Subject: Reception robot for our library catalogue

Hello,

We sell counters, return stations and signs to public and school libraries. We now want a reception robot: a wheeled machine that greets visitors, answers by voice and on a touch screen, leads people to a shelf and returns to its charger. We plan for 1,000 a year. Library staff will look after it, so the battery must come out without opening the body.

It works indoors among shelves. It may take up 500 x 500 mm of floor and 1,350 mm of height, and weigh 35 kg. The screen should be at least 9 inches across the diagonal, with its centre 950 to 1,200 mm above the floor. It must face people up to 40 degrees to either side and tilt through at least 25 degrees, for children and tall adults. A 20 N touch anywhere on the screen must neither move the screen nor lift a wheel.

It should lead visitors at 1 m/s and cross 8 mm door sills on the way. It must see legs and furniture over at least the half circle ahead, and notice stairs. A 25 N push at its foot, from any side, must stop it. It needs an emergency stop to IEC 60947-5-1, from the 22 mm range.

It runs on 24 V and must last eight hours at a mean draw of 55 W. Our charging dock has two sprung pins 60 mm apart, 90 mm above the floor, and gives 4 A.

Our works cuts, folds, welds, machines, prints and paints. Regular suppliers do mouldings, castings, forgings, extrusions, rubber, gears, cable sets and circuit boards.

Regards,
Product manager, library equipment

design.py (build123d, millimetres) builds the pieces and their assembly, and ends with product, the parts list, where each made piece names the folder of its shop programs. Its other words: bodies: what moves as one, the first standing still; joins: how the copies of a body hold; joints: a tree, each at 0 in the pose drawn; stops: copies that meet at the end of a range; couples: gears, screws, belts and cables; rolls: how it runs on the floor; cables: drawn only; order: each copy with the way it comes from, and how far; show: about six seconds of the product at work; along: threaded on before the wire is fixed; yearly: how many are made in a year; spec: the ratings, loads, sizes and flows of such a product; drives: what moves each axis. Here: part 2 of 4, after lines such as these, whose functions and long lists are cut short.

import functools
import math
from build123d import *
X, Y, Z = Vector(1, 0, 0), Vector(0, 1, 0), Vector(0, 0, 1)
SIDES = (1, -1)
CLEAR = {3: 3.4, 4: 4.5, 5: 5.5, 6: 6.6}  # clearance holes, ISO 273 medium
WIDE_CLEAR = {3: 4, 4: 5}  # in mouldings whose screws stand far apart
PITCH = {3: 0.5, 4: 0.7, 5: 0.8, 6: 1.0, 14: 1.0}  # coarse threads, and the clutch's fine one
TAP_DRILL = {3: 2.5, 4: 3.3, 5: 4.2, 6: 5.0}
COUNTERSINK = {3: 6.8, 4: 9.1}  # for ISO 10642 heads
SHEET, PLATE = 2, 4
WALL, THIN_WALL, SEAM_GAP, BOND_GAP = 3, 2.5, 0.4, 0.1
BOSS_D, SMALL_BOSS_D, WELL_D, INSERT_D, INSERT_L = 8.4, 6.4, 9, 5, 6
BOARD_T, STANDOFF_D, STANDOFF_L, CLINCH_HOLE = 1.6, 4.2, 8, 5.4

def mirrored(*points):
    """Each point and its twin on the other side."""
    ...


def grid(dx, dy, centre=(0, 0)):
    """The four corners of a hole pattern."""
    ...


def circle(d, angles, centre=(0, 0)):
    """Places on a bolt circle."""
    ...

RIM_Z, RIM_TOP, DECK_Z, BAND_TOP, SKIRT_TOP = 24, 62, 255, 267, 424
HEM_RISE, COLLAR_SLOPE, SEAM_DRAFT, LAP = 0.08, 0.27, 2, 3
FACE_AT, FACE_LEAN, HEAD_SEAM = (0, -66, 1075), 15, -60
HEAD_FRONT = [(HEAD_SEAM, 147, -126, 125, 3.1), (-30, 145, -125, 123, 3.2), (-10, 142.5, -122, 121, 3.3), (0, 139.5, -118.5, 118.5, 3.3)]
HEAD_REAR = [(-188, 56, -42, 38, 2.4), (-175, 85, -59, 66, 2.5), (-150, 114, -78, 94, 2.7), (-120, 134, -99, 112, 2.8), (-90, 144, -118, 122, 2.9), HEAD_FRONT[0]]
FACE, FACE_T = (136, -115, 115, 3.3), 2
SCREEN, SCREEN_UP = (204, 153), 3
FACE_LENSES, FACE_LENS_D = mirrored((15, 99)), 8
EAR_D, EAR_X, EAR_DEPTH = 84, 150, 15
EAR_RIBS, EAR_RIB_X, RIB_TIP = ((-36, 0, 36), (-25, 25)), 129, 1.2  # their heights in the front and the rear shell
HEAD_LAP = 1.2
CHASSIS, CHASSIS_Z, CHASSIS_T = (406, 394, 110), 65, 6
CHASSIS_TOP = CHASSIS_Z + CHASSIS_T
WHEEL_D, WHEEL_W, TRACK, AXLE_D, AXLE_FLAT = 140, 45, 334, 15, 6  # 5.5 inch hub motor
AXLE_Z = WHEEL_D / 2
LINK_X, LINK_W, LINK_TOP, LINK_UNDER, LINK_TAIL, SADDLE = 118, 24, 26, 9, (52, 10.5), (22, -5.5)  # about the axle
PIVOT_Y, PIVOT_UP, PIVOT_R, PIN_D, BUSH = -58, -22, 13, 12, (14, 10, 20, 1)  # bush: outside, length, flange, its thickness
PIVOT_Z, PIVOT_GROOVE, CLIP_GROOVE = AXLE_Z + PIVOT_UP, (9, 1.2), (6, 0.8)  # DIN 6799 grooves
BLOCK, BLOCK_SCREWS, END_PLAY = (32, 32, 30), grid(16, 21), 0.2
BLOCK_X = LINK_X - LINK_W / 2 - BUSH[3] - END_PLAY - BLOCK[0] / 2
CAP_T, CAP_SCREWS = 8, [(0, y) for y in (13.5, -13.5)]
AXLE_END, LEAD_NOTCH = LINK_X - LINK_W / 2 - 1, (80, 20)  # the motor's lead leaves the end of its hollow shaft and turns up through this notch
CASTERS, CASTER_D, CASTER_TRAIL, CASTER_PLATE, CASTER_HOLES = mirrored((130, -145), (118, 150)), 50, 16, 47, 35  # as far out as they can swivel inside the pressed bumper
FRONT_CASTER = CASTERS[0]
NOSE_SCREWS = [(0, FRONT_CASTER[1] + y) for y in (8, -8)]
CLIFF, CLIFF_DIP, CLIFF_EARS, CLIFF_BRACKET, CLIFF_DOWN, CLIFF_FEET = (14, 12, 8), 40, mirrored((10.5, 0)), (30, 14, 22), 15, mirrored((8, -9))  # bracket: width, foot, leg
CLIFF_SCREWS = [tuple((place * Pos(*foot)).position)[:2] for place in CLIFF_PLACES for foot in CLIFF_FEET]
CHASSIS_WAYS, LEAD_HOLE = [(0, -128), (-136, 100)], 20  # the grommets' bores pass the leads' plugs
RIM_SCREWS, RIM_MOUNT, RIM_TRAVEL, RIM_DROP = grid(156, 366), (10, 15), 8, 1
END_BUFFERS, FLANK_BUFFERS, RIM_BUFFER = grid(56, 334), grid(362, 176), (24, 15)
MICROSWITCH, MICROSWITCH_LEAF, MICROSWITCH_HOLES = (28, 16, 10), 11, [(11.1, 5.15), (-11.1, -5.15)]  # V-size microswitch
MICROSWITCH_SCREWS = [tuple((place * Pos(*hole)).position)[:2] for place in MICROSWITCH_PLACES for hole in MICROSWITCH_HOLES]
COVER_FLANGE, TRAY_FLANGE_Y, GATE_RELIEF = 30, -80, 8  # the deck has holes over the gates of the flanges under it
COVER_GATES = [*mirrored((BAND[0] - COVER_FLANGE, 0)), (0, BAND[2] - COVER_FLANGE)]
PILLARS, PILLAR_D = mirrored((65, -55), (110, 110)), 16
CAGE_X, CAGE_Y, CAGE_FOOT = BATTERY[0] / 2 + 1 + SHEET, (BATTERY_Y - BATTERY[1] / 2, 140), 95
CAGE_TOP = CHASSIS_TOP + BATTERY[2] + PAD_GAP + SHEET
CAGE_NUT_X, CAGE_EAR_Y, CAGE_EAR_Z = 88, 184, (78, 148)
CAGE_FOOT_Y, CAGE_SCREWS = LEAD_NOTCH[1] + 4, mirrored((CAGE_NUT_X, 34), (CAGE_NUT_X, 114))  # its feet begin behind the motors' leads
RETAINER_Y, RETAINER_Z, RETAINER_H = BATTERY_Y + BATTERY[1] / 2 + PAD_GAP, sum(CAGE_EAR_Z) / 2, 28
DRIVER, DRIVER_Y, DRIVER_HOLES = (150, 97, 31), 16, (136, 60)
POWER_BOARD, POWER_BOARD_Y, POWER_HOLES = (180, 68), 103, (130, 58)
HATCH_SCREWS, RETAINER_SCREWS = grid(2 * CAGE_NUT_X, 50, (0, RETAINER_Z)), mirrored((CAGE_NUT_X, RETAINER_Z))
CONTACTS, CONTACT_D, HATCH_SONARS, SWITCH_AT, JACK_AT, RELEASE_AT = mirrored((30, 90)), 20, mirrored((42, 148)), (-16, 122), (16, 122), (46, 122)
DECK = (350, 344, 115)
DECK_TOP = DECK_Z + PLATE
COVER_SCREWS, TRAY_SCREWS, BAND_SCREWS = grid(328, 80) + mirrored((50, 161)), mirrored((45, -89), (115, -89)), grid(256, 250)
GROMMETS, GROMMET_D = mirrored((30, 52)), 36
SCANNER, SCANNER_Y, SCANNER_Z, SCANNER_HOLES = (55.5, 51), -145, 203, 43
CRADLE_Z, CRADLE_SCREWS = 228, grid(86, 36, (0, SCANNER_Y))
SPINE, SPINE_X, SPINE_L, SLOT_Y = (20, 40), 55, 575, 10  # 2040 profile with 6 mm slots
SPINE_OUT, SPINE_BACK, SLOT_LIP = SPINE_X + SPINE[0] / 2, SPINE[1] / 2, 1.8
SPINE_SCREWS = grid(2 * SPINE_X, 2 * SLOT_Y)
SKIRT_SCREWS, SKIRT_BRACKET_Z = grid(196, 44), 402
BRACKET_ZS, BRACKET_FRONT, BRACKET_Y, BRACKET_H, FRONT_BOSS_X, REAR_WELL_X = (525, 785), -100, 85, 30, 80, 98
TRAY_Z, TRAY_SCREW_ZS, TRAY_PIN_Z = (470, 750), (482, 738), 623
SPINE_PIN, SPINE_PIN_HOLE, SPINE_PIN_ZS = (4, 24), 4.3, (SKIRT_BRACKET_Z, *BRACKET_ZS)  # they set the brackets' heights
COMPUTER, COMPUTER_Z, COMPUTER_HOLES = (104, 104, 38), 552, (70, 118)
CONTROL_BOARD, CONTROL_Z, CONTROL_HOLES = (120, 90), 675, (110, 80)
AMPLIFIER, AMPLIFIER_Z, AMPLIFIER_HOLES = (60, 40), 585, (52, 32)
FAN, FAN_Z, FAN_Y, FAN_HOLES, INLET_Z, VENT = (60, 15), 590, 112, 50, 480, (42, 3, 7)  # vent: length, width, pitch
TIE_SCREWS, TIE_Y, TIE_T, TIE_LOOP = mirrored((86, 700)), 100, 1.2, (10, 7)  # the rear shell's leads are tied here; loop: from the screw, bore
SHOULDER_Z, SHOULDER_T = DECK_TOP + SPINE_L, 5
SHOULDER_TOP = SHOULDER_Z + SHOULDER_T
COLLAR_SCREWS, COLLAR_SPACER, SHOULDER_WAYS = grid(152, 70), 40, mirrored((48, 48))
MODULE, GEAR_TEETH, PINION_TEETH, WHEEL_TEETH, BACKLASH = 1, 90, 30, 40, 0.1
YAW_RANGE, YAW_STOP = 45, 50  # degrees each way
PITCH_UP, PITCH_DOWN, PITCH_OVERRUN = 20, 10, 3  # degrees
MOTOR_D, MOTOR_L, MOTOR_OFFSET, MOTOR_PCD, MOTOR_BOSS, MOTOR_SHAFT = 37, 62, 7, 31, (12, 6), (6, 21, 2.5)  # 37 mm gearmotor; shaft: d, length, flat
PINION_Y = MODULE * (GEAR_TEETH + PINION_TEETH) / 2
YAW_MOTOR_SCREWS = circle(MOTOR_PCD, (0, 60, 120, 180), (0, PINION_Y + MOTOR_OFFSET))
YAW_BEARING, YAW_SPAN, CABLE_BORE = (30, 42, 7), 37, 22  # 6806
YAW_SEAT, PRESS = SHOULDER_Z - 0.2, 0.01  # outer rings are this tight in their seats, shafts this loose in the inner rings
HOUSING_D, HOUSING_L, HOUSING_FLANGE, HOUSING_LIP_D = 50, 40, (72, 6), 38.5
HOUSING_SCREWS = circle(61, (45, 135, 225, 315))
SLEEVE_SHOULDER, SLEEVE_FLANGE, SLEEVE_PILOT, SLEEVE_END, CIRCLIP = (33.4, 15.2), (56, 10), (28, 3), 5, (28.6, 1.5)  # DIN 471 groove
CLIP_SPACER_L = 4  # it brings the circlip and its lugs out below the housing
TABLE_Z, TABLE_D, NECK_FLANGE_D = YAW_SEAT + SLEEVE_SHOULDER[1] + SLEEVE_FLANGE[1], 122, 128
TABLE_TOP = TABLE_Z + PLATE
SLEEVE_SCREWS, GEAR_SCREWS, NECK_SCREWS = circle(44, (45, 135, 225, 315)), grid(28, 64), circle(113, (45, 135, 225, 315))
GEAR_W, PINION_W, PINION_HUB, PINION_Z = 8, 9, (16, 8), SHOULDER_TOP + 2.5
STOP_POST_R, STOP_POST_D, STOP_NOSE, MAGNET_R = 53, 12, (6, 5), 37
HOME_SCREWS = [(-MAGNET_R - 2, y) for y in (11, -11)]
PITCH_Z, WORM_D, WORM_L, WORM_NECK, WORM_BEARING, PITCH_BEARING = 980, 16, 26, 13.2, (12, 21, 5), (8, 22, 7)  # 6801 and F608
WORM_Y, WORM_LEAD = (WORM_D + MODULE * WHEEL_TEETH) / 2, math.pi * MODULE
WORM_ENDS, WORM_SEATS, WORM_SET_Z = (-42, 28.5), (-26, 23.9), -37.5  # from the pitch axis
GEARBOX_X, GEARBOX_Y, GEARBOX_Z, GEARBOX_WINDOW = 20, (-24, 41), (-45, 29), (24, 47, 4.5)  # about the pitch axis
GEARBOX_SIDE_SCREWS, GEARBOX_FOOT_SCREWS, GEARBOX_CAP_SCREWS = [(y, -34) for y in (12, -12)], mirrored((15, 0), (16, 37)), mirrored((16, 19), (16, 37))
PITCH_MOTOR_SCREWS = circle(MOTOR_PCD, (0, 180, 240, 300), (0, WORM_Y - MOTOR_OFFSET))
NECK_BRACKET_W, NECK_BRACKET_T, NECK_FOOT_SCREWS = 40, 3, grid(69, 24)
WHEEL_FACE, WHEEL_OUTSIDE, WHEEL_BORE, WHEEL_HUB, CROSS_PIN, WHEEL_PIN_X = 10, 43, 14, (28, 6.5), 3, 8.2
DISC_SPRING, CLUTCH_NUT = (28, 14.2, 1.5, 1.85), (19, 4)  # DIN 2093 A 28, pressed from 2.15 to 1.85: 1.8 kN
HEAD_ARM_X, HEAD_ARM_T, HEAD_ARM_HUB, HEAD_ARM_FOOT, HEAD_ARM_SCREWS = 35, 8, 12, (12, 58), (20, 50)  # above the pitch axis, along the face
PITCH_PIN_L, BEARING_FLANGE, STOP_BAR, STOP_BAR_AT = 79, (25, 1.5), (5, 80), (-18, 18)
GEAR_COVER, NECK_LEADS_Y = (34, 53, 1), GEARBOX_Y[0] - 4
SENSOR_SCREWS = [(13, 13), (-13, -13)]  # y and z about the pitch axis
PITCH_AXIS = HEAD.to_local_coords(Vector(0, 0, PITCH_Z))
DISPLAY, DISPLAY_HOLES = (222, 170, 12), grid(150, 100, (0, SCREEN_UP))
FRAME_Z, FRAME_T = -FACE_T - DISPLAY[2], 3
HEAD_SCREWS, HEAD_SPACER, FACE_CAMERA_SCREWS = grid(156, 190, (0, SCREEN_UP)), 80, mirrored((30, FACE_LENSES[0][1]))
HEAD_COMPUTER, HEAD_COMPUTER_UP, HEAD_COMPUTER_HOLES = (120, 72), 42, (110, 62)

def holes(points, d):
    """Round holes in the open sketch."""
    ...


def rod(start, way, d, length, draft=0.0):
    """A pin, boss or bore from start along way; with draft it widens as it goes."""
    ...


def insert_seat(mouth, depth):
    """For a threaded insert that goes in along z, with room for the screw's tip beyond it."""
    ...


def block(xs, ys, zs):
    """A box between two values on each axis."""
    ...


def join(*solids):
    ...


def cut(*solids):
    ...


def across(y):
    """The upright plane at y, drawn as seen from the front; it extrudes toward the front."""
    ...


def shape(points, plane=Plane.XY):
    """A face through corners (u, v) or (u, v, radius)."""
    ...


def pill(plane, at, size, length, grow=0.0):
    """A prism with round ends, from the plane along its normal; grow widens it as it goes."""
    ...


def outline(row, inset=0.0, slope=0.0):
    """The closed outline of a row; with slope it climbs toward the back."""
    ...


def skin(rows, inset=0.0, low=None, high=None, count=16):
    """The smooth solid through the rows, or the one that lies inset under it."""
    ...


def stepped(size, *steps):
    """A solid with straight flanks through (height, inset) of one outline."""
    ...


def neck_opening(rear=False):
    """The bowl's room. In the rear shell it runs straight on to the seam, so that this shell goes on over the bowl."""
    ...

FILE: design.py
def ear_openings():
    return [rod((side * (EAR_X + 20), 0, HEAD_SEAM), X * -side, EAR_D + 2 * BOND_GAP - 40 * math.tan(math.radians(1)), EAR_DEPTH + BOND_GAP + 20, 1) for side in SIDES]


def ear_ribs(way):
    """Ribs in the front (1) or rear (-1) shell that reach under the rim of each ear and are its shoulder"""
    def rib(side, y):
        tip = HEAD_SEAM + way * math.sqrt((EAR_D / 2 - 4) ** 2 - y ** 2)
        corners = [(side * (EAR_RIB_X - grow), y + s * (RIB_TIP / 2 + grow), z) for s in SIDES for grow, z in ((0, tip), (0.6, tip + way * 60))[::s]]
        return Solid.extrude(Face(Wire.make_polygon(corners)), X * side * (EAR_X - EAR_RIB_X))
    return [rib(side, y) for side in SIDES for y in EAR_RIBS[way < 0]]


def make_head_front():
    ledge = -FACE_T - THIN_WALL
    with BuildPart() as shell:
        join(skin(HEAD_FRONT, count=10))
        cut(skin(HEAD_FRONT, THIN_WALL, HEAD_SEAM - 1, ledge, 10).cut(*ear_ribs(1)))
        cut(stepped(HEAD_FRONT[0][1:], (HEAD_SEAM - 1, HEAD_LAP - 0.1), (HEAD_SEAM + LAP, HEAD_LAP + 0.1)))
        cut(stepped(FACE, (-FACE_T, -0.3), (1, -0.4)))
        with BuildSketch(Plane.XY.offset(ledge)):
            with Locations((0, SCREEN_UP)):
                RectangleRounded(DISPLAY[0] + 1, DISPLAY[1] + 1, 2)
            with Locations(*FACE_LENSES):
                Circle(FACE_LENS_D / 2 + 1)
        extrude(amount=WALL, mode=Mode.SUBTRACT, clean=False)
        cut(neck_opening(), *ear_openings())
        join(*(rod((x, y, FRAME_Z), Z, 9, ledge - FRAME_Z + 1, 1) for x, y in HEAD_SCREWS))
        cut(*(insert_seat((x, y, FRAME_Z), ledge - FRAME_Z) for x, y in HEAD_SCREWS))
    return shell.part


HEAD_WELL_Z, HEAD_LIP_TOP = FRAME_Z - FRAME_T - HEAD_SPACER, HEAD_SEAM + LAP - 0.6


def make_head_rear():
    back = HEAD_REAR[0][0]
    with BuildPart() as shell:
        join(skin(HEAD_REAR, high=HEAD_SEAM - SEAM_GAP))
        join(stepped(HEAD_FRONT[0][1:], (HEAD_SEAM - 1.2, HEAD_LAP + 0.1), (HEAD_LIP_TOP, HEAD_LAP + 0.3)))  # lap that centres it in the front shell
        cut(skin(HEAD_REAR, THIN_WALL + 0.2, back + THIN_WALL, HEAD_SEAM + LAP + 1).cut(*ear_ribs(-1), *(rod((x, y, HEAD_WELL_Z), -Z, WELL_D + 4, 80, 1) for x, y in HEAD_SCREWS)))
        cut(*(rod((x, y, HEAD_WELL_Z - THIN_WALL), -Z, WELL_D, 80, 1) for x, y in HEAD_SCREWS))
        cut(*(rod((x, y, HEAD_WELL_Z + 1), -Z, CLEAR[4], 5) for x, y in HEAD_SCREWS))
        cut(neck_opening(rear=True), *ear_openings())
        cut(*(pill(Plane.XY.offset(back - 1), (0, sum(HEAD_REAR[0][2:4]) / 2 + (k - 3) * VENT[2]), (VENT[0] + 14, VENT[1]), 5) for k in range(7)))
    return shell.part


def make_ear():
    with BuildPart() as ear:
        join(rod((0, 0, 0), -Z, EAR_D, EAR_DEPTH, 1))
        fillet(ear.edges().sort_by(Axis.Z)[-1], 3.5)
        cut(rod((0, 0, -2), -Z, EAR_D - 4, EAR_DEPTH, 1))
        join(*(rod((x, y, -10), Z, 2, 9, 1) for x, y in circle(58, (0, 90, 180, 270))))  # posts for the light ring
    return ear.part


def make_face_panel():
    with BuildPart() as panel:
        with BuildSketch():
            add(Face(outline((0, *FACE))))
            with Locations((0, SCREEN_UP)):
                Rectangle(SCREEN[0] + 0.6, SCREEN[1] + 0.6, mode=Mode.SUBTRACT)
            holes(FACE_LENSES, FACE_LENS_D + 0.6)
        extrude(amount=-FACE_T)
    return panel.part


# ================================================================ frame and running gear
def tapped(start, way, m, depth):
    """A blind thread with its drilled run-out."""
    start, run = Vector(start), depth + 3 * PITCH[m]
    point = Solid.make_cone(TAP_DRILL[m] / 2, 0, TAP_DRILL[m] / 2 * math.tan(math.radians(20)), Plane(start + way * run, z_dir=way))
    return rod(start, way, m, depth).fuse(rod(start, way, TAP_DRILL[m], run), point).clean()


def strip(points, plane, thickness=SHEET):
    """The section of a bent sheet whose middle runs through the points; the inner radius is one thickness."""
    with BuildSketch(plane) as section:
        with BuildLine():
            FilletPolyline(*points, radius=1.5 * thickness)
        trace(line_width=thickness)
    return section.sketch


def spun(points):
    """The half section (diameter, height) of a turned piece."""
    return shape([(d / 2, z) for d, z in points], Plane.XZ)


def teeth(count, shift=0.0, outside=None):
    """An involute gear's section, 20 degrees, with a tooth on +x; shift: how much further out the hob cuts."""
    pitch, pressure = MODULE * count / 2, math.radians(20)
    base, root, tip = pitch * math.cos(pressure), pitch - 1.25 * MODULE + shift, outside / 2 if outside else pitch + MODULE
    involute = lambda a: math.tan(a) - a
    half = lambda r: (math.pi * MODULE / 2 + 2 * shift * math.tan(pressure) - BACKLASH) / (2 * pitch) + involute(pressure) - involute(math.acos(min(base / r, 1)))
    spot = lambda r, a: (r * math.cos(a), r * math.sin(a))
    edges, step = [], 2 * math.pi / count
    for k in range(count):
        up, down = ([spot(r, k * step + way * half(r)) for r in (root, pitch + shift / 2, tip)] for way in (-1, 1))
        edges += [Edge.make_three_point_arc(*up), Edge.make_line(up[2], down[2]), Edge.make_three_point_arc(*down[::-1]),
                  Edge.make_line(down[0], spot(root, (k + 1) * step - half(root)))]
    return Face(Wire(edges))


CASTER_SCREWS = [p for at in CASTERS for p in grid(CASTER_HOLES, CASTER_HOLES, at)]
PIVOT_SCREWS = [(side * BLOCK_X + x, PIVOT_Y + y) for side in SIDES for x, y in BLOCK_SCREWS]


def make_chassis_plate():
    inner, wheel, reach, (lead, half), beyond = LINK_X - LINK_W / 2 - 2, (TRACK - WHEEL_W) / 2 - 4, WHEEL_D / 2 + 6, LEAD_NOTCH, CHASSIS[0]
    wide, back = FRONT_CASTER[0] + CASTER_PLATE / 2 + 3, FRONT_CASTER[1] + CASTER_PLATE / 2 + 5.5
    wheel_notch = [(beyond, reach), (wheel, reach, 8), (wheel, 30, 5), (inner, 30, 4), (inner, half, 4), (lead, half, 8), (lead, -half, 8), (inner, -half, 4), (inner, -reach, 4), (beyond, -reach)]
    caster_notch = [(inner, -beyond), (inner, back, 6), (wide, back, 6), (wide, -beyond)]
    with BuildPart() as plate:
        with BuildSketch():
            RectangleRounded(*CHASSIS)
            for side in SIDES:
                add([shape([(side * p[0], *p[1:]) for p in notch]) for notch in (wheel_notch, caster_notch)], mode=Mode.SUBTRACT)
            holes(END_BUFFERS + FLANK_BUFFERS, 5)  # M5
            holes(CASTER_SCREWS[8:] + RIM_SCREWS, 4)  # M4
            holes(CLIFF_SCREWS + MICROSWITCH_SCREWS, 3)  # M3
            holes(CAGE_SCREWS, CLEAR[4])
            holes(PIVOT_SCREWS, CLEAR[5])
            holes(PILLARS, CLEAR[6])
            holes(CHASSIS_WAYS, LEAD_HOLE)
            with Locations(*[(0, -60 - 14 * k) for k in range(4)]):  # air inlet
                SlotOverall(90, 7, mode=Mode.SUBTRACT)
        extrude(amount=CHASSIS_T)
    return plate.part


CLIFF_LEG, CLIFF_BEAM = (way.rotate(Axis.X, CLIFF_DIP) for way in (-Z, -Y))
CLIFF_SEAT = Plane(Z * -SHEET / 2 + CLIFF_LEG * CLIFF_DOWN + CLIFF_BEAM * SHEET / 2, x_dir=X, z_dir=CLIFF_BEAM)


def make_cliff_bracket():
    """It aims its sensor at the floor under the bumper's edge."""
    (width, foot, leg), mid = CLIFF_BRACKET, -SHEET / 2
    with BuildPart() as bracket:
        extrude(strip([(-foot, mid), (0, mid), (CLIFF_LEG.Y * leg, mid + CLIFF_LEG.Z * leg)], Plane.YZ), width / 2, both=True)
        cut(*(rod((x, y, 0), -Z, CLEAR[3], SHEET) for x, y in CLIFF_FEET))
        cut(*(rod(CLIFF_SEAT.from_local_coords((x, y, 1)), -CLIFF_BEAM, 3, SHEET + 2) for x, y in CLIFF_EARS))  # M3
    return bracket.part


LINK_BOTTOM, LINK_NOSE = PIVOT_UP - PIVOT_R, (FRONT_CASTER[1] - 18, FRONT_CASTER[1] + 18, CHASSIS_Z + CAP_T - AXLE_Z)  # nose: from, to, underside
LINK_OUTLINE = [(LINK_TAIL[0], LINK_TOP, 8), (LINK_NOSE[0], LINK_TOP, 3), (LINK_NOSE[0], LINK_NOSE[2], 1), (*LINK_NOSE[1:], 2), (LINK_NOSE[1] + 8, LINK_UNDER, 7), (PIVOT_Y - PIVOT_R, LINK_UNDER, 7),
                (PIVOT_Y - PIVOT_R, LINK_BOTTOM, PIVOT_R), (PIVOT_Y + PIVOT_R / 2, LINK_BOTTOM, PIVOT_R), (-SADDLE[0] - 5, SADDLE[1], 7), (*SADDLE, 2), (SADDLE[0], LINK_TAIL[1], 7), (*LINK_TAIL, 2)]
CAP_THREAD = 14


def make_swing_link():
    with BuildPart() as link:
        with BuildSketch(Plane.YZ):
            add(shape(LINK_OUTLINE))
            holes([(PIVOT_Y, PIVOT_UP)], BUSH[0])
            with Locations((0, -AXLE_D / 2)):
                SlotOverall(2 * AXLE_D, AXLE_D, rotation=90, mode=Mode.SUBTRACT)
        extrude(amount=LINK_W / 2, both=True)
        cut(*(rod((x, y, LINK_TOP), -Z, CLEAR[6], LINK_TOP) for x, y in NOSE_SCREWS))
        cut(*(tapped((x, y, SADDLE[1]), Z, 6, CAP_THREAD) for x, y in CAP_SCREWS))
        chamfer([e for e in link.edges().filter_by(GeomType.CIRCLE) if e.is_closed and abs(e.radius - BUSH[0] / 2) < 0.01], 0.4)
    return link.part


def make_axle_cap():
    """It bears on the shaft's flat, and so takes the motor's torque."""
    with BuildPart() as cap:
        with BuildSketch():
            RectangleRounded(LINK_W, 2 * SADDLE[0], 3)
            holes(CAP_SCREWS, CLEAR[6])
        extrude(amount=CAP_T)
    return cap.part


def make_caster_pad():
    """It joins a front caster to the nose of its link."""
    with BuildPart() as pad:
        with BuildSketch():
            RectangleRounded(CASTER_PLATE, CASTER_PLATE, 4)
            holes(grid(CASTER_HOLES, CASTER_HOLES), 4)  # M4
            holes([(LINK_X - FRONT_CASTER[0], y - FRONT_CASTER[1]) for _, y in NOSE_SCREWS], 6)  # M6
        extrude(amount=CAP_T)
    return pad.part


BLOCK_THREAD, BLOCK_BORE_Z, BLOCK_LEAD_IN = 12, CHASSIS_Z - PIVOT_Z, 0.4


def make_pivot_block():
    with BuildPart() as seat:
        Box(*BLOCK, align=(Align.CENTER, Align.CENTER, Align.MIN))
        cut(rod((-BLOCK[0], 0, BLOCK_BORE_Z), X, PIN_D, 2 * BLOCK[0]))
        chamfer(seat.edges().filter_by(GeomType.CIRCLE).sort_by(Axis.X)[0], BLOCK_LEAD_IN)
        cut(*(tapped((x, y, 0), Z, 5, BLOCK_THREAD) for x, y in BLOCK_SCREWS))
    return seat.part


PIN_TIGHT, PIN_FIT, PIN_GROOVE_AT = PIN_D + 0.03, PIN_D - 0.04, BLOCK[0] + LINK_W + 2 * (BUSH[3] + END_PLAY)
PIN_L, PIN_HEAD = PIN_GROOVE_AT + 4, (16, 2)


def make_pivot_pin():
    """It is pressed into its block up to the head; the link runs on its free end."""
    (floor, width), step = PIVOT_GROOVE, BLOCK[0] - 1
    with BuildPart() as pin:
        revolve(spun([(0, -PIN_HEAD[1]), (PIN_HEAD[0], -PIN_HEAD[1]), (PIN_HEAD[0], 0), (PIN_TIGHT, 0), (PIN_TIGHT, step), (PIN_FIT, step + 0.5), (PIN_FIT, PIN_GROOVE_AT), (floor, PIN_GROOVE_AT),
                      (floor, PIN_GROOVE_AT + width), (PIN_FIT, PIN_GROOVE_AT + width), (PIN_FIT, PIN_L - 0.6), (PIN_FIT - 1.2, PIN_L), (0, PIN_L)]), Axis.Z)
    return pin.part


PILLAR_L, PILLAR_THREAD = DECK_Z - CHASSIS_TOP, 14


def make_pillar():
    with BuildPart() as pillar:
        Cylinder(PILLAR_D / 2, PILLAR_L, align=(Align.CENTER, Align.CENTER, Align.MIN))
        chamfer(pillar.edges().filter_by(GeomType.CIRCLE), 0.5)
        cut(tapped((0, 0, 0), Z, 6, PILLAR_THREAD), tapped((0, 0, PILLAR_L), -Z, 6, PILLAR_THREAD))
    return pillar.part


DRIVER_SCREWS, POWER_SCREWS = grid(*DRIVER_HOLES, (0, DRIVER_Y)), grid(*POWER_HOLES, (0, POWER_BOARD_Y))


def make_battery_cage():
    """A drawer: it comes out through the hatch with the wheel driver and the power board on it. Its ears carry the hatch."""
    mid, top, front = SHEET / 2, CAGE_TOP - CHASSIS_TOP, CAGE_Y[0] + 2 * SHEET
    half = [(CAGE_FOOT, mid), (CAGE_X - mid, mid), (CAGE_X - mid, top - mid)]
    with BuildPart() as cage:
        extrude(strip(half + [(-x, z) for x, z in half[::-1]], across(front)), CAGE_Y[1] - front, dir=Y)
        extrude(strip([(front + 1, top - mid), (CAGE_Y[0] - mid, top - mid), (CAGE_Y[0] - mid, top - 30)], Plane.YZ), 45, both=True)  # front stop
        for side in SIDES:
            ear = [(side * (CAGE_X - mid), CAGE_Y[1] - 1), (side * (CAGE_X - mid), CAGE_EAR_Y - mid), (side * CAGE_FOOT, CAGE_EAR_Y - mid)]
            extrude(strip(ear, Plane.XY.offset(CAGE_EAR_Z[0] - CHASSIS_TOP)), CAGE_EAR_Z[1] - CAGE_EAR_Z[0], dir=Z)
        cut(block((-CAGE_FOOT, CAGE_FOOT), (CAGE_Y[0], CAGE_FOOT_Y), (0, 3.5 * SHEET)))
        cut(*(rod((x, y, 0), Z, CLINCH_HOLE, SHEET) for x, y in CAGE_SCREWS))
        cut(*(rod((x, CAGE_EAR_Y, z - CHASSIS_TOP), -Y, CLINCH_HOLE, SHEET) for x, z in HATCH_SCREWS + RETAINER_SCREWS))
        cut(*(rod((x, y, top), -Z, d, SHEET) for spots, d in ((DRIVER_SCREWS, CLINCH_HOLE), (POWER_SCREWS, STANDOFF_D)) for x, y in spots))
        cut(*(pill(Plane.YZ.offset(-CAGE_FOOT), (y, top / 2), (52, 36), 2 * CAGE_FOOT) for y in (16, 92)))
    return cage.part


def make_battery_retainer():
    """A strap between the cage's ears; two screws behind the hatch free the battery."""
    mid = SHEET / 2
    half = [(CAGE_FOOT, CAGE_EAR_Y + mid), (CAGE_X - 2 * SHEET - mid, CAGE_EAR_Y + mid), (CAGE_X - 2 * SHEET - mid, RETAINER_Y + mid)]
    with BuildPart() as retainer:
        extrude(strip(half + [(-x, y) for x, y in half[::-1]], Plane.XY), RETAINER_H / 2, both=True)
        cut(*(rod((x, CAGE_EAR_Y, 0), Y, WIDE_CLEAR[4], SHEET) for x, _ in RETAINER_SCREWS))
    return retainer.part


SCANNER_SCREWS = grid(SCANNER_HOLES, SCANNER_HOLES, (0, SCANNER_Y))


def make_scanner_cradle():
    """It hangs under the tray, so that the scanner comes out downward and through the hatch."""
    mid, leg = SHEET / 2, SCANNER[0] / 2 + 6
    half = [(CRADLE_SCREWS[0][0] + 6, CRADLE_Z - mid), (leg, CRADLE_Z - mid), (leg, SCANNER_Z - mid)]
    with BuildPart() as cradle:
        extrude(strip(half + [(-x, z) for x, z in half[::-1]], across(SCANNER_Y)), SCANNER[0] / 2, both=True)
        cut(*(rod((x, y, z), -Z, CLEAR[3], SHEET) for spots, z in ((CRADLE_SCREWS, CRADLE_Z), (SCANNER_SCREWS, SCANNER_Z)) for x, y in spots))
    return cradle.part


def make_deck():
    with BuildPart() as deck:
        with BuildSketch():
            RectangleRounded(*DECK)
            with Locations(*mirrored((118, 5))):
                RectangleRounded(50, 120, 15, mode=Mode.SUBTRACT)
            with Locations((0, 117)):
                RectangleRounded(170, 50, 15, mode=Mode.SUBTRACT)
            holes(PILLARS, CLEAR[6])
            holes(SPINE_SCREWS, CLEAR[5])
            holes(COVER_GATES, GATE_RELIEF)
            holes([(0, TRAY_FLANGE_Y)], 1.5 * GATE_RELIEF)
            holes(COVER_SCREWS + TRAY_SCREWS, CLEAR[4])
            holes(BAND_SCREWS, 3)  # M3
            holes(GROMMETS, GROMMET_D)
        extrude(amount=PLATE)
    return deck.part


def spine_section():
    """The profile's outline and its middle void."""
    w, h, cell = SPINE[0] / 2, SPINE[1] / 2, SLOT_Y
    flank = [(3.1, 0), (3.1, SLOT_LIP), (5.5, SLOT_LIP), (5.5, 3.4), (2.8, 6.1)]
    slot = [(-u, v) for u, v in flank] + flank[::-1]
    half = [(w, -h + 1), *((w - v, y + u) for y in (-cell, cell) for u, v in slot), (w, h - 1), (w - 1, h), *((-u, h - v) for u, v in slot), (1 - w, h)]
    void = [(8.2, -2.7), (8.2, 2.7), (6.2, 2.7), (2.8, 6.1), (-2.8, 6.1), (-6.2, 2.7)]
    return [[(side * x, side * y) for side in SIDES for x, y in points] for points in (half, void)]


SPINE_THREAD = 16
SPINE_BORES = [*(((SPINE[0] / 2, 0, z - DECK_TOP), -X, SPINE[0]) for z in SPINE_PIN_ZS), ((0, SPINE_BACK, TRAY_PIN_Z - DECK_TOP), -Y, SPINE[1])]


def make_spine_post():
    edge, void = spine_section()
    ports = [(0, y) for y in (SLOT_Y, -SLOT_Y)]
    with BuildPart() as post:
        with BuildSketch():
            add(shape(edge))
            add(shape(void), mode=Mode.SUBTRACT)
            holes(ports, TAP_DRILL[5])
        extrude(amount=SPINE_L)
        cut(*(rod((x, y, z), way, 5, SPINE_THREAD) for x, y in ports for z, way in ((0, Z), (SPINE_L, -Z))))  # M5
        cut(*(rod(start, way, SPINE_PIN[0], length) for start, way, length in SPINE_BORES))
    return post.part


def make_skirt_bracket():
    mid, top, (x, y) = SHEET / 2, SKIRT_TOP - WALL - SKIRT_BRACKET_Z, SKIRT_SCREWS[0]
    with BuildPart() as bracket:
        extrude(strip([(mid, -12), (mid, top - mid), (x + 7 - SPINE_OUT, top - mid)], Plane.XZ), y + 8, both=True)
        cut(rod((0, 0, 0), X, SPINE_PIN_HOLE, SHEET), *(rod((0, side * SLOT_Y, 0), X, CLEAR[4], SHEET) for side in SIDES))
        cut(*(rod((x - SPINE_OUT, side * y, top), -Z, CLINCH_HOLE, SHEET) for side in SIDES))
    return bracket.part


def make_shell_bracket():
    mid, tip, y = SHEET / 2, REAR_WELL_X + 7 - SPINE_OUT, BRACKET_Y - SHEET / 2
    with BuildPart() as bracket:
        extrude(strip([(tip - 16, BRACKET_FRONT + mid), (mid, BRACKET_FRONT + mid), (mid, y), (tip, y)], Plane.XY), BRACKET_H / 2, both=True)
        cut(rod((0, 0, 0), X, SPINE_PIN_HOLE, SHEET), *(rod((0, side * SLOT_Y, 0), X, CLEAR[4], SHEET) for side in SIDES))
        cut(rod((FRONT_BOSS_X - SPINE_OUT, BRACKET_FRONT, 0), Y, CLEAR[4], SHEET))
        cut(rod((FRONT_BOSS_X - SPINE_OUT, BRACKET_Y, 0), -Y, 12, SHEET))  # the driver passes here
        cut(rod((REAR_WELL_X - SPINE_OUT, BRACKET_Y, 0), -Y, CLINCH_HOLE, SHEET))
    return bracket.part


TRAY_FIXINGS, TRAY_PINS = [(side * SPINE_X, z) for z in TRAY_SCREW_ZS for side in SIDES], mirrored((SPINE_X, TRAY_PIN_Z))
COMPUTER_SCREWS, CONTROL_SCREWS, AMPLIFIER_SCREWS = grid(*COMPUTER_HOLES, (0, COMPUTER_Z)), grid(*CONTROL_HOLES, (0, CONTROL_Z)), grid(*AMPLIFIER_HOLES, (0, AMPLIFIER_Z))


def make_electronics_tray():
    with BuildPart() as tray:
        with BuildSketch():
            with Locations((0, sum(TRAY_Z) / 2)):
                RectangleRounded(2 * SPINE_OUT - 2, TRAY_Z[1] - TRAY_Z[0], 5)
            holes(TRAY_FIXINGS + TRAY_PINS, CLEAR[4])
            holes(COMPUTER_SCREWS, CLINCH_HOLE)
            holes(CONTROL_SCREWS + AMPLIFIER_SCREWS, STANDOFF_D)
        extrude(amount=SHEET)
    return tray.part


# ================================================================ neck
def make_shoulder_plate():
    with BuildPart() as plate:
        with BuildSketch():
            add(shape([(86, 45, 8), (30, 92, 12), (-30, 92, 12), (-86, 45, 8), (-86, -45, 8), (-40, -68, 20), (40, -68, 20), (86, -45, 8)]))
            holes([(0, 0)], HOUSING_LIP_D)  # its rim keeps the upper bearing in
            holes([(0, PINION_Y)], MOTOR_BOSS[0] + 1)
            holes(SPINE_SCREWS, CLEAR[5])
            holes(HOUSING_SCREWS + COLLAR_SCREWS, CLEAR[4])
            holes(YAW_MOTOR_SCREWS, WIDE_CLEAR[3])  # the motor shifts to set the mesh
            holes(HOME_SCREWS, 3)  # M3
            holes(SHOULDER_WAYS, LEAD_HOLE)
            with BuildLine(mode=Mode.PRIVATE) as sweep:
                CenterArc((0, 0), STOP_POST_R, -90 - YAW_STOP + 1, 2 * YAW_STOP - 2)
            SlotArc(sweep.edge(), STOP_NOSE[0] + 1.8, mode=Mode.SUBTRACT)
        extrude(amount=SHOULDER_T)
    return plate.part


HOUSING_BORE_L = SHOULDER_Z - YAW_SEAT + YAW_SPAN


def make_yaw_housing():
    bore, (flange, thick) = YAW_BEARING[1] - PRESS, HOUSING_FLANGE
    with BuildPart() as housing:
        revolve(spun([(bore + 1, 0), (flange, 0), (flange, -thick), (HOUSING_D, -thick), (HOUSING_D, 0.5 - HOUSING_L), (HOUSING_D - 1, -HOUSING_L), (HOUSING_LIP_D, -HOUSING_L),
                      (HOUSING_LIP_D, -HOUSING_BORE_L), (bore, -HOUSING_BORE_L), (bore, -0.5)]), Axis.Z)
        cut(*(rod((x, y, 0), -Z, 4, thick) for x, y in HOUSING_SCREWS))  # M4
    return housing.part


SPACER_D, SPACER_L = (YAW_BEARING[1] - 0.2, HOUSING_LIP_D), YAW_SPAN - 2 * YAW_BEARING[2]


def make_bearing_spacer():
    with BuildPart() as spacer:
        with BuildSketch():
            Circle(SPACER_D[0] / 2)
            Circle(SPACER_D[1] / 2, mode=Mode.SUBTRACT)
        extrude(amount=SPACER_L)
    return spacer.part


CLIP_SPACER_D = (SLEEVE_SHOULDER[0], YAW_BEARING[0] + 0.2)


def make_circlip_spacer():
    with BuildPart() as spacer:
        with BuildSketch():
            Circle(CLIP_SPACER_D[0] / 2)
            Circle(CLIP_SPACER_D[1] / 2, mode=Mode.SUBTRACT)
        extrude(amount=CLIP_SPACER_L)
    return spacer.part


SLEEVE_TOP, SLEEVE_GROOVE, SLEEVE_FIT = SLEEVE_SHOULDER[1] + SLEEVE_FLANGE[1], -YAW_SPAN - CLIP_SPACER_L - 0.1, YAW_BEARING[0] - PRESS
SLEEVE_BOTTOM = -YAW_SPAN - CLIP_SPACER_L - SLEEVE_END


def make_yaw_sleeve():
    d, groove, top = SLEEVE_FIT, SLEEVE_GROOVE - CIRCLIP[1] - 0.1, SLEEVE_TOP + SLEEVE_PILOT[1]
    with BuildPart() as sleeve:
        revolve(spun([(CABLE_BORE, SLEEVE_BOTTOM), (d - 1.6, SLEEVE_BOTTOM), (d, SLEEVE_BOTTOM + 0.8), (d, groove), (CIRCLIP[0], groove), (CIRCLIP[0], SLEEVE_GROOVE), (d, SLEEVE_GROOVE),
                      (d, 0), (SLEEVE_SHOULDER[0], 0), SLEEVE_SHOULDER, (SLEEVE_FLANGE[0], SLEEVE_SHOULDER[1]), (SLEEVE_FLANGE[0], SLEEVE_TOP), (SLEEVE_PILOT[0], SLEEVE_TOP),
                      (SLEEVE_PILOT[0], top - 0.5), (SLEEVE_PILOT[0] - 1, top), (CABLE_BORE, top)]), Axis.Z)
        cut(*(rod((x, y, SLEEVE_TOP), -Z, 4, SLEEVE_FLANGE[1]) for x, y in SLEEVE_SCREWS))  # M4
    return sleeve.part


GEAR_BORE, MAGNET, MAGNET_POCKET = SLEEVE_FLANGE[0] + 0.1, (6, 5), (6.2, 5.1)

def make_yaw_gear():
    with BuildPart() as gear:
        extrude(teeth(GEAR_TEETH), GEAR_W, dir=-Z)
        cut(rod((0, 0, 0), -Z, GEAR_BORE, GEAR_W))
        cut(*(rod((x, y, 0), -Z, d, GEAR_W) for spots, d in ((GEAR_SCREWS, 4), (NECK_FOOT_SCREWS, CLEAR[5])) for x, y in spots))  # M4; room for screw tips
        cut(rod((-MAGNET_R, 0, 0), -Z, *MAGNET_POCKET))  # the turntable shuts it
    return gear.part


PINION_SET_Z = PINION_HUB[1] / 2


def make_yaw_pinion():
    with BuildPart() as pinion:
        extrude(Pos(0, 0, PINION_HUB[1]) * teeth(PINION_TEETH), PINION_W, dir=Z)
        Cylinder(PINION_HUB[0] / 2, PINION_HUB[1], align=(Align.CENTER, Align.CENTER, Align.MIN))
        cut(rod((0, 0, 0), Z, MOTOR_SHAFT[0], PINION_HUB[1] + PINION_W), rod((0, 0, PINION_SET_Z), X, 3, PINION_HUB[0]))  # M3 set screw
    return pinion.part


def make_turntable():
    with BuildPart() as table:
        with BuildSketch():
            Circle(TABLE_D / 2)
            holes([(0, 0)], SLEEVE_PILOT[0] + 0.3)
            holes(SLEEVE_SCREWS + GEAR_SCREWS, CLEAR[4])
            holes(NECK_FOOT_SCREWS, 4)  # M4
            holes(NECK_SCREWS, 3)  # M3
        extrude(amount=PLATE)
        with Locations((0, -STOP_POST_R, PLATE)):
            CounterSinkHole(CLEAR[4] / 2, COUNTERSINK[4] / 2, counter_sink_angle=90)
    return table.part


STOP_POST_L, STOP_POST_THREAD = TABLE_Z - SHOULDER_TOP - 1, 10


def make_stop_post():
    """It hangs under the turntable; its nose runs in the shoulder plate's slot."""
    nose, end = STOP_NOSE[0], -STOP_POST_L - STOP_NOSE[1]
    with BuildPart() as post:
        revolve(spun([(0, 0), (STOP_POST_D, 0), (STOP_POST_D, -STOP_POST_L), (nose, -STOP_POST_L), (nose, end + 0.5), (nose - 1, end), (0, end)]), Axis.Z)
        cut(tapped((0, 0, 0), -Z, 4, STOP_POST_THREAD))
    return post.part


def make_neck_bracket():
    mid, (x, y), z = NECK_BRACKET_T / 2, NECK_FOOT_SCREWS[0], PITCH_Z + GEARBOX_SIDE_SCREWS[0][1] - TABLE_TOP
    with BuildPart() as bracket:
        extrude(strip([(GEARBOX_X + mid, z + 8), (GEARBOX_X + mid, mid), (x + 6.5, mid)], Plane.XZ, NECK_BRACKET_T), NECK_BRACKET_W / 2, both=True)
        cut(*(rod((x, side * y, 0), Z, CLEAR[4], NECK_BRACKET_T) for side in SIDES))
        cut(*(rod((GEARBOX_X, v, z), X, CLEAR[4], NECK_BRACKET_T) for v, _ in GEARBOX_SIDE_SCREWS))
    return bracket.part


PITCH_SEAT_D, WORM_SEAT_D = PITCH_BEARING[1] - PRESS, WORM_BEARING[1] - PRESS
WORM_FLOOR, WORM_CLEAR_D, WINDOW_MID, SET_ACCESS_D, GEARBOX_THREAD = WORM_SEATS[0] - WORM_BEARING[2], 17.5, -0.5, 5, {3: 7, 4: 9}


def make_pitch_housing():
    (y0, y1), (z0, z1) = GEARBOX_Y, GEARBOX_Z
    with BuildPart() as housing:
        join(block((-GEARBOX_X, GEARBOX_X), GEARBOX_Y, GEARBOX_Z))
        with BuildSketch(across(y1)):
            with Locations((0, WINDOW_MID)):
                RectangleRounded(*GEARBOX_WINDOW)
        extrude(amount=y1 - y0, mode=Mode.SUBTRACT)
        cut(rod((-GEARBOX_X, 0, 0), X, PITCH_SEAT_D, 2 * GEARBOX_X), rod((-GEARBOX_X, *STOP_BAR_AT), X, STOP_BAR[0], 2 * GEARBOX_X))
        cut(rod((0, WORM_Y, WORM_FLOOR), Z, WORM_SEAT_D, z1 - WORM_FLOOR), rod((0, WORM_Y, z0), Z, WORM_CLEAR_D, WORM_FLOOR - z0))
        cut(rod((0, WORM_Y, WORM_SET_Z), Y, SET_ACCESS_D, y1 - WORM_Y))
        cut(*(tapped((x, y, z), way, 3, GEARBOX_THREAD[3]) for spots, z, way in ((GEARBOX_FOOT_SCREWS, z0, Z), (GEARBOX_CAP_SCREWS, z1, -Z)) for x, y in spots))
        cut(*(tapped((side * GEARBOX_X, y, z), X * -side, 4, GEARBOX_THREAD[4]) for y, z in GEARBOX_SIDE_SCREWS for side in SIDES))
        cut(*(rod((0, y, z), X, 3, GEARBOX_X) for y, z in SENSOR_SCREWS))  # M3
        mouths = [e for e in housing.edges().filter_by(GeomType.CIRCLE) if abs(e.radius - PITCH_SEAT_D / 2) < 0.01 and abs(e.arc_center.X) > GEARBOX_X - 0.1 or
                  abs(e.radius - WORM_SEAT_D / 2) < 0.01 and e.arc_center.Z > z1 - 0.1]
        chamfer(mouths, 0.4)
    return housing.part


def make_motor_plate():
    with BuildPart() as plate:
        with BuildSketch():
            with Locations((0, (GEARBOX_Y[1] - 6) / 2)):
                RectangleRounded(2 * GEARBOX_X - 0.6, GEARBOX_Y[1] + 8, 2)
            holes([(0, WORM_Y)], MOTOR_BOSS[0] + 0.2)
            holes(GEARBOX_FOOT_SCREWS, CLEAR[3])
        extrude(amount=-PLATE)
        with Locations(*PITCH_MOTOR_SCREWS):
            CounterSinkHole(CLEAR[3] / 2, COUNTERSINK[3] / 2, counter_sink_angle=90)
    return plate.part


def make_bearing_cap():
    with BuildPart() as cap:
        with BuildSketch():
            with Locations((0, WORM_Y)):
                RectangleRounded(2 * GEARBOX_X + 1, 2 * (GEARBOX_Y[1] - WORM_Y) + 1, 4)
            holes([(0, WORM_Y)], WORM_CLEAR_D)
            holes(GEARBOX_CAP_SCREWS, CLEAR[3])
        extrude(amount=PLATE)
    return cap.part


def make_gear_cover():
    """Self-adhesive; one on each end of the housing keeps grease in, and fingers and leads out."""
    with BuildPart() as cover:
        with BuildSketch():
            RectangleRounded(*GEAR_COVER[:2], 3)
        extrude(amount=GEAR_COVER[2])
    return cover.part


WORM_ROOT, WORM_TIP, WORM_SOCKET = WORM_D - 2.5 * MODULE, WORM_D + 2 * MODULE, 16
WORM_GAP = WORM_LEAD / 2 + BACKLASH - 2.5 * MODULE * math.tan(math.radians(20))  # width of the groove's floor


def worm_section():
    (z0, z1), (low, high), seat, end = WORM_ENDS, WORM_SEATS, WORM_BEARING[0] - PRESS, WORM_L / 2
    return [(MOTOR_SHAFT[0], z0), (seat - 1, z0), (seat, z0 + 0.5), (seat, low), (WORM_NECK, low), (WORM_NECK, -end), (WORM_TIP, -end + 1), (WORM_TIP, end - 1), (WORM_NECK, end),
            (WORM_NECK, high), (seat, high), (seat, z1 - 0.5), (seat - 1, z1), (0, z1), (0, z0 + WORM_SOCKET), (MOTOR_SHAFT[0], z0 + WORM_SOCKET)]


def make_worm():
    """Single start, right hand; its lead angle of 3.6 degrees holds the head without a brake."""
    over = 0.3
    mouth = WORM_GAP / 2 + ((WORM_TIP - WORM_ROOT) / 2 + over) * math.tan(math.radians(20))
    section = shape([(WORM_ROOT / 2, -WORM_GAP / 2), (WORM_TIP / 2 + over, -mouth), (WORM_TIP / 2 + over, mouth), (WORM_ROOT / 2, WORM_GAP / 2)], Plane.XZ)
    groove = Solid.sweep(section, Wire([Edge.make_helix(WORM_LEAD, WORM_LEAD, WORM_D / 2)]), is_frenet=True)
    with BuildPart() as worm:
        revolve(spun(worm_section()), Axis.Z)
        for turn in range(-5, 5):
            cut(groove.moved(Pos(0, 0, turn * WORM_LEAD)))
        cut(rod((0, 0, WORM_SET_Z), -X, 3, WORM_TIP))  # M3 set screw
    return worm.part


HUB_END, HUB_FIT, WHEEL_LEAD_IN = WHEEL_FACE / 2 + WHEEL_HUB[1], WHEEL_BORE - 0.03, 0.5
HUB_THREAD_TO = -WHEEL_FACE / 2 - 0.3


def make_clutch_hub():
    """Nut and disc spring press the wheel on its flange. They are set on the bench to slip at 4 N m, so that a hand can push the head to its stop."""
    bore, flange, end = PITCH_BEARING[0], WHEEL_HUB[0], HUB_END
    with BuildPart() as hub:
        revolve(spun([(bore, -end), (HUB_FIT - 1.4, -end), (HUB_FIT, 0.7 - end), (HUB_FIT, WHEEL_FACE / 2), (flange, WHEEL_FACE / 2), (flange, end),
                      (bore + 2 * WHEEL_LEAD_IN, end), (bore, end - WHEEL_LEAD_IN)]), Axis.Z)  # M14 x 1 on its end
        cut(rod((-flange, 0, WHEEL_PIN_X), X, CROSS_PIN, 2 * flange))
    return hub.part


PITCH_FIT, PITCH_GROOVE, PITCH_LEAD_IN = PITCH_BEARING[0] - 0.02, GEARBOX_X + BEARING_FLANGE[1] + 0.1, 1.2
PITCH_FLAT, FLAT_FROM, FLAT_RISE = 3, HEAD_ARM_X - HEAD_ARM_T / 2, 30  # the flats face backward and this many degrees up
HUB_PIN_WAY, FLAT_WAY = X.rotate(Axis.Z, -FLAT_RISE), Y.rotate(Axis.X, FLAT_RISE)


def make_pitch_pin():
    """The flat on each end clocks and drives a head arm, which stops at the flat's shoulder."""
    end, far = PITCH_PIN_L / 2, PITCH_GROOVE + CLIP_GROOVE[1]
    half = [(PITCH_FIT, PITCH_GROOVE), (CLIP_GROOVE[0], PITCH_GROOVE), (CLIP_GROOVE[0], far), (PITCH_FIT, far), (PITCH_FIT, end - PITCH_LEAD_IN), (PITCH_FIT - 2 * PITCH_LEAD_IN, end), (0, end)]
    with BuildPart() as pin:
        revolve(spun([(d, -z) for d, z in half[::-1]] + half), Axis.Z)
        cut(rod(Z * WHEEL_PIN_X - HUB_PIN_WAY * PITCH_FIT, HUB_PIN_WAY, CROSS_PIN, 2 * PITCH_FIT))
        cut(*(block((PITCH_FLAT, PITCH_FIT), (-PITCH_FIT, PITCH_FIT), (side * FLAT_FROM, side * PITCH_PIN_L)) for side in SIDES))
    return pin.part


ARM_REACH, ARM_THREAD, ARM_WINDOW = FRAME_Z - FRAME_T - PITCH_AXIS.Z, 10, ((27, 45), 20)
STOP_R, STOP_ANGLE = math.hypot(*STOP_BAR_AT), math.degrees(math.atan2(-STOP_BAR_AT[0], STOP_BAR_AT[1])) + FACE_LEAN
ARM_SET_ANGLE, ARM_FLAT, STOP_SLOT = FACE_LEAN + FLAT_RISE - 90, PITCH_FLAT + 0.02, STOP_BAR[0] + 0.9
ARM_SET_WAY = X.rotate(Axis.Z, ARM_SET_ANGLE)


def stop_arc():
    return Edge.make_three_point_arc(*circle(2 * STOP_R, (STOP_ANGLE - PITCH_DOWN - PITCH_OVERRUN + 1, STOP_ANGLE, STOP_ANGLE + PITCH_UP + PITCH_OVERRUN - 1)))


def make_head_arm():
    """About the pitch axis: x runs up the face and y toward it."""
    (low, high), (left, right) = HEAD_ARM_FOOT, circle(2 * HEAD_ARM_HUB, (STOP_ANGLE + 98, STOP_ANGLE - 98))
    with BuildPart() as arm:
        with BuildSketch():
            add(shape([right, (high, ARM_REACH - 18, 6), (high, ARM_REACH, 1), (low, ARM_REACH, 1), (low, ARM_REACH - 12), left]))
            Circle(HEAD_ARM_HUB)
            SlotArc(stop_arc(), STOP_SLOT, mode=Mode.SUBTRACT)
            holes([(0, 0)], PITCH_BEARING[0])
            with Locations(ARM_SET_WAY * (ARM_FLAT + 1)):
                Rectangle(2, PITCH_BEARING[0], rotation=ARM_SET_ANGLE)
            holes([ARM_WINDOW[0]], ARM_WINDOW[1])
        extrude(amount=HEAD_ARM_T / 2, both=True)
        cut(rod((0, 0, 0), ARM_SET_WAY, 4, HEAD_ARM_HUB + 1))  # M4 set screw
        cut(*(tapped((x, ARM_REACH, 0), -Y, 4, ARM_THREAD) for x in HEAD_ARM_SCREWS))
    return arm.part


ARM_FIXINGS = [(side * HEAD_ARM_X, PITCH_AXIS.Y + up) for up in HEAD_ARM_SCREWS for side in SIDES]
HEAD_COMPUTER_SCREWS = grid(*HEAD_COMPUTER_HOLES, (0, HEAD_COMPUTER_UP))


def make_head_frame():
    with BuildPart() as frame:
        with BuildSketch():
            RectangleRounded(176, 216, 14)
            with Locations((0, HEAD_COMPUTER_UP)):
                RectangleRounded(90, 56, 8, mode=Mode.SUBTRACT)
            with Locations((0, -36)):
                RectangleRounded(46, 60, 8, mode=Mode.SUBTRACT)
            with Locations((0, -87)):
                RectangleRounded(110, 22, 8, mode=Mode.SUBTRACT)
            holes([(0, FACE_LENSES[0][1] - 1)], 12)
            holes(HEAD_SCREWS + ARM_FIXINGS, CLEAR[4])
            holes(DISPLAY_HOLES + FACE_CAMERA_SCREWS, CLEAR[3])
            holes(HEAD_COMPUTER_SCREWS, STANDOFF_D)
        extrude(amount=-FRAME_T)
    return frame.part


CONTACT_T, CONTACT_STUD, CONTACT_RELIEF = 8, 12, (3.8, 2)


def make_charging_contact():
    root, relief = CONTACT_RELIEF
    with BuildPart() as contact:
        revolve(spun([(0, CONTACT_T), (CONTACT_D - 2, CONTACT_T), (CONTACT_D, CONTACT_T - 1), (CONTACT_D, 0), (root, 0), (root, -relief), (5, -relief), (5, 0.6 - CONTACT_STUD),
                      (root, -CONTACT_STUD), (0, -CONTACT_STUD)]), Axis.Z)  # M5 stud with its relief
    return contact.part


def circuit_board(size, fixings):
    with BuildSketch() as board:
        RectangleRounded(*size, 3)
        holes(grid(*fixings), 3.2)
    return board.sketch


def make_power_board():
    with BuildPart() as board:
        extrude(circuit_board(POWER_BOARD, POWER_HOLES), BOARD_T)
    return board.part


def make_control_board():
    with BuildPart() as board:
        extrude(circuit_board(CONTROL_BOARD, CONTROL_HOLES), BOARD_T)
    return board.part


# ================================================================ bought parts
def turned(points):
    with BuildPart() as part:
        revolve(spun(points), Axis.Z)
    return part.part


def tube(outside, inside, z0, z1):
    return turned([(inside, z0), (outside, z0), (outside, z1), (inside, z1)])


def hexagon(flats, z0, z1):
    with BuildSketch(Plane.XY.offset(z0)) as section:
        RegularPolygon(flats / 2, 6, major_radius=False)
    return Solid.extrude(section.sketch.face(), Z * (z1 - z0))


def slab(size, z0, z1, radius=2, at=(0, 0)):
    return Solid.extrude(shape([(at[0] + i * size[0] / 2, at[1] + j * size[1] / 2, radius) for i, j in ((1, 1), (-1, 1), (-1, -1), (1, -1))], Plane.XY.offset(z0)), Z * (z1 - z0))


def unit(solids, less=()):
    """A bought unit's outside."""
    with BuildPart() as part:
        add(list(solids))
        if less:
            add(list(less), mode=Mode.SUBTRACT)
    return part.part


def bores(points, d, z0, z1):
    return [rod((x, y, z0), Z, d, z1 - z0) for x, y in points]


@functools.cache
def screw(kind, d, length):
    """Its origin is under the head (on top of a countersunk or set screw); the shank points to -z."""
    shank = [(0, -length), (d * 0.77, -length), (d, d * 0.12 - length)]
    key = {3: 2, 4: 2.5, 5: 3, 6: 4}.get(d, 2)
    if kind == "ISO4762":
        head = {3: 5.5, 4: 7, 5: 8.5, 6: 10}[d]
        return unit([turned([*shank, (d, 0), (head, 0), (head, d * 0.9), (head * 0.9, d), (0, d)])], [hexagon(key * 1.25, d * 0.45, d)])
    if kind == "ISO7380":
        return unit([turned([*shank, (d, 0), (d * 1.9, 0), (d * 1.9, d * 0.08), (d * 1.6, d * 0.3), (d, d * 0.55), (0, d * 0.55)])], [hexagon(key, d * 0.2, d)])
    if kind == "ISO10642":
        return unit([turned([*shank, (d, -d * 0.62), (d * 2.24, 0), (0, 0)])], [hexagon(key, -d * 0.4, 0)])
    if kind == "ISO4026":
        return unit([turned([*shank, (d, 0), (0, 0)])], [hexagon(d / 2, -d / 2, 0)])
    recess = [block((-d * u, d * u), (-d * v, d * v), (d * 0.4, d)) for u, v in ((0.45, 0.1), (0.1, 0.45))]
    return unit([turned([(0, -length), (d * 0.2, -length), (d, d * 0.8 - length), (d, 0), (d * 1.9, 0), (d * 1.9, d * 0.48), (d * 1.24, d * 0.83), (0, d * 0.83)])], recess)


def nut(d, flats, height):
    return unit([hexagon(flats, 0, height)], bores([(0, 0)], d, 0, height))


def spring_pin(d, length):
    """Drawn as driven in; free, it is 0.3 to 0.6 larger than its hole"""
    fitted, bore = d + 0.04, 0.6 * d
    return unit([turned([(bore, 0), (d * 0.9, 0), (fitted, 0.6), (fitted, length - 0.6), (d * 0.9, length), (bore, length)])], [block((0, d), (-0.15, 0.15), (0, length))])


def ring_lug():
    """Its barrel points along +x."""
    return unit([tube(10, 5.3, 0, 0.8), block((4, 10), (-2, 2), (0, 0.8)), rod((8, 0, 2.2), X, 4, 8)])


def flat_clamp():
    """Its tape lies on z = 0, and the leads run along y."""
    return unit([block((-19, 19), (-7, 7), (0, 8))], [block((-17.5, 17.5), (-7, 7), (1.5, 6.3))])


def lead_clip():
    """It hangs by its tape under z = 0, and the lead runs along y."""
    return unit([slab((14, 14), -1.5, 0, 2), block((-4, 4), (-4, 4), (-8.5, 0))], [block((-2.5, 4), (-4, 4), (-7.2, -1.5))])


def harness_clamp(reach):
    """Its tape lies on z = 0, and the bundle runs along y at the height reach."""
    ring = [rod((0, -4, reach), Y, d, 8) for d in (25, 22)]
    return unit([block((-17, 3), (-10, 10), (0, 2)), block((-2, 2), (-4, 4), (0, reach - 11)), ring[0]], ring[1:])


def lead_tie():
    """Its eye lies on z = 0, and the leads run along y through its loop."""
    reach, bore = TIE_LOOP
    loop = [rod((reach, -2, bore / 2 + TIE_T - 0.2), Y, d, 4) for d in (bore + 1.6, bore)]
    return unit([slab((reach + 4, 8), 0, TIE_T, 2, (reach / 2 - 2, 0)), loop[0]], [loop[1], *bores([(0, 0)], CLEAR[3], 0, TIE_T)])


def e_clip(groove, outside):
    d, width = groove
    return unit([tube(outside, d, 0, width - 0.1)], [block((0, outside), (-0.43 * d, 0.43 * d), (0, width))])


def circlip():
    lugs = [(CIRCLIP[0] / 2 + 2.2, side * 3.6) for side in SIDES]
    return unit([tube(35.6, CIRCLIP[0], -CIRCLIP[1], 0), *bores(lugs, 4.8, -CIRCLIP[1], 0)], [block((0, 20), (-1, 1), (-2, 0)), *bores(lugs, 2, -2, 0)])


def disc_spring():
    """As fitted; its outer edge bears on z = 0."""
    outside, inside, t, high = DISC_SPRING
    return turned([(outside, 0), (outside, t), (inside + 1.2, high), (inside, high), (inside, high - t), (outside - 1.2, 0)])


def rubber_mount():
    """A stud on top, a tapped plate below; the waist makes it soft sideways."""
    (d, high), waist = RIM_MOUNT, 7.5
    return turned([(0, 4.5), (4, 4.5), (4, 0), (d, 0), (d, 5), (waist, 6.5), (waist, high - 2.5), (d, high - 1), (d, high), (4, high), (4, high + 6), (0, high + 6)])


def microswitch():
    """It is centred on the origin, with its leaf toward -y. The leaf trips it in the first 1.5, and then bends."""
    w, d, h = MICROSWITCH
    tip = -d / 2 - MICROSWITCH_LEAF
    lever = shape([(-12, -d / 2), (-12, -d / 2 - 2), (13, tip), (13, tip + 0.4), (-11.6, -d / 2 - 1.7), (-11.6, -d / 2)], Plane.XY.offset(-2))
    return unit([slab((w, d), -h / 2, h / 2), Solid.extrude(lever, Z * 4)], bores(MICROSWITCH_HOLES, 3.2, -h / 2, h / 2))


def spacer(length):
    """M4 hexagon spacer, male below and female on top."""
    return unit([hexagon(7, 0, length), rod((0, 0, 0), -Z, 4, 8)], [rod((0, 0, length), -Z, 4, 10)])


def short_spacer():
    """M4 hexagon spacer, male on top."""
    return unit([hexagon(7, 0, COLLAR_SPACER), rod((0, 0, COLLAR_SPACER), Z, 4, INSERT_L)], [rod((0, 0, 0), Z, 4, 10)])


def slot_nut():
    """Its sprung ball bears on the slot's floor and keeps it where it is put."""
    half = [(2.9, -0.6), (2.9, -SLOT_LIP), (5, -SLOT_LIP), (5, -3.3), (3.4, -4.8)]
    ball = Solid.make_sphere(1.5).moved(Pos(0, 5, -4.6))
    return unit([Solid.extrude(shape(half + [(-x, z) for x, z in half[::-1]], across(-5)), Y * 13), ball], bores([(0, 0)], 4, -5, 0))


def grommet(hole, plate, lip):
    """The lower lip is pushed through the hole."""
    bore, head = hole - 6, hole + 5
    return turned([(bore, -2), (hole - 1, -2), (hole + 2 * lip, 0), (hole, 0), (hole, plate), (head, plate), (head, plate + 2), (bore, plate + 2)])


def bearing_rings(size, flange=None):
    """Inner ring with its groove, and outer ring; balls and shields are one with the outer ring"""
    d, outside, width = size
    split, floor, race = (d + share * (outside - d) for share in (0.32, 0.2, 0.68))
    rim = [(outside, width - flange[1]), (flange[0], width - flange[1]), (flange[0], width)] if flange else [(outside, width)]
    groove = lambda play: [(at + play, share * width) for at, share in ((split, 0.7), (floor, 0.6), (floor, 0.4), (split, 0.3))]
    outer = turned([(split + 0.1, 0.3), (race, 0.3), (race, 0), (outside, 0), *rim, (race, width), (race, width - 0.3), (split + 0.1, width - 0.3), *groove(0.1)])
    return turned([(d, 0), (d, width), (split, width), *groove(0), (split, 0)]), outer


def hub_motor():
    """Stator with its hollow shaft, rotor and tyre; +z points away from the robot, the flat faces +x."""
    w, rim, seat = WHEEL_W / 2, WHEEL_D - 30, LINK_X + LINK_W / 2 - TRACK / 2
    end = AXLE_END - TRACK / 2
    stator = unit([turned([(0, end), (AXLE_D, end), (AXLE_D, seat), (22, seat), (22, -12), (96, -12), (96, 12), (AXLE_D, 12), (AXLE_D, 19), (0, 19)])],
                  [block((AXLE_FLAT, AXLE_D), (-AXLE_D, AXLE_D), (end, seat)), rod((0, 0, end), Z, 6.5, -end)])
    rotor = turned([(22.1, -w), (rim - 30, -w), (rim - 24, 2 - w), (rim, 2 - w), (rim, w - 2), (rim - 24, w - 2), (rim - 30, w), (0, w), (0, 19.1), (AXLE_D + 0.1, 19.1),
                    (AXLE_D + 0.1, 12.1), (34, 12.1), (38, 17), (97, 17), (97, -17), (42, -17), (38, -12.1), (22.1, -12.1)])
    with BuildPart() as tyre:
        revolve(shape([(rim / 2, -w), (WHEEL_D / 2, -w, 10), (WHEEL_D / 2, w, 10), (rim / 2, w)], Plane.XZ), Axis.Z)
    return stator, rotor, tyre.part
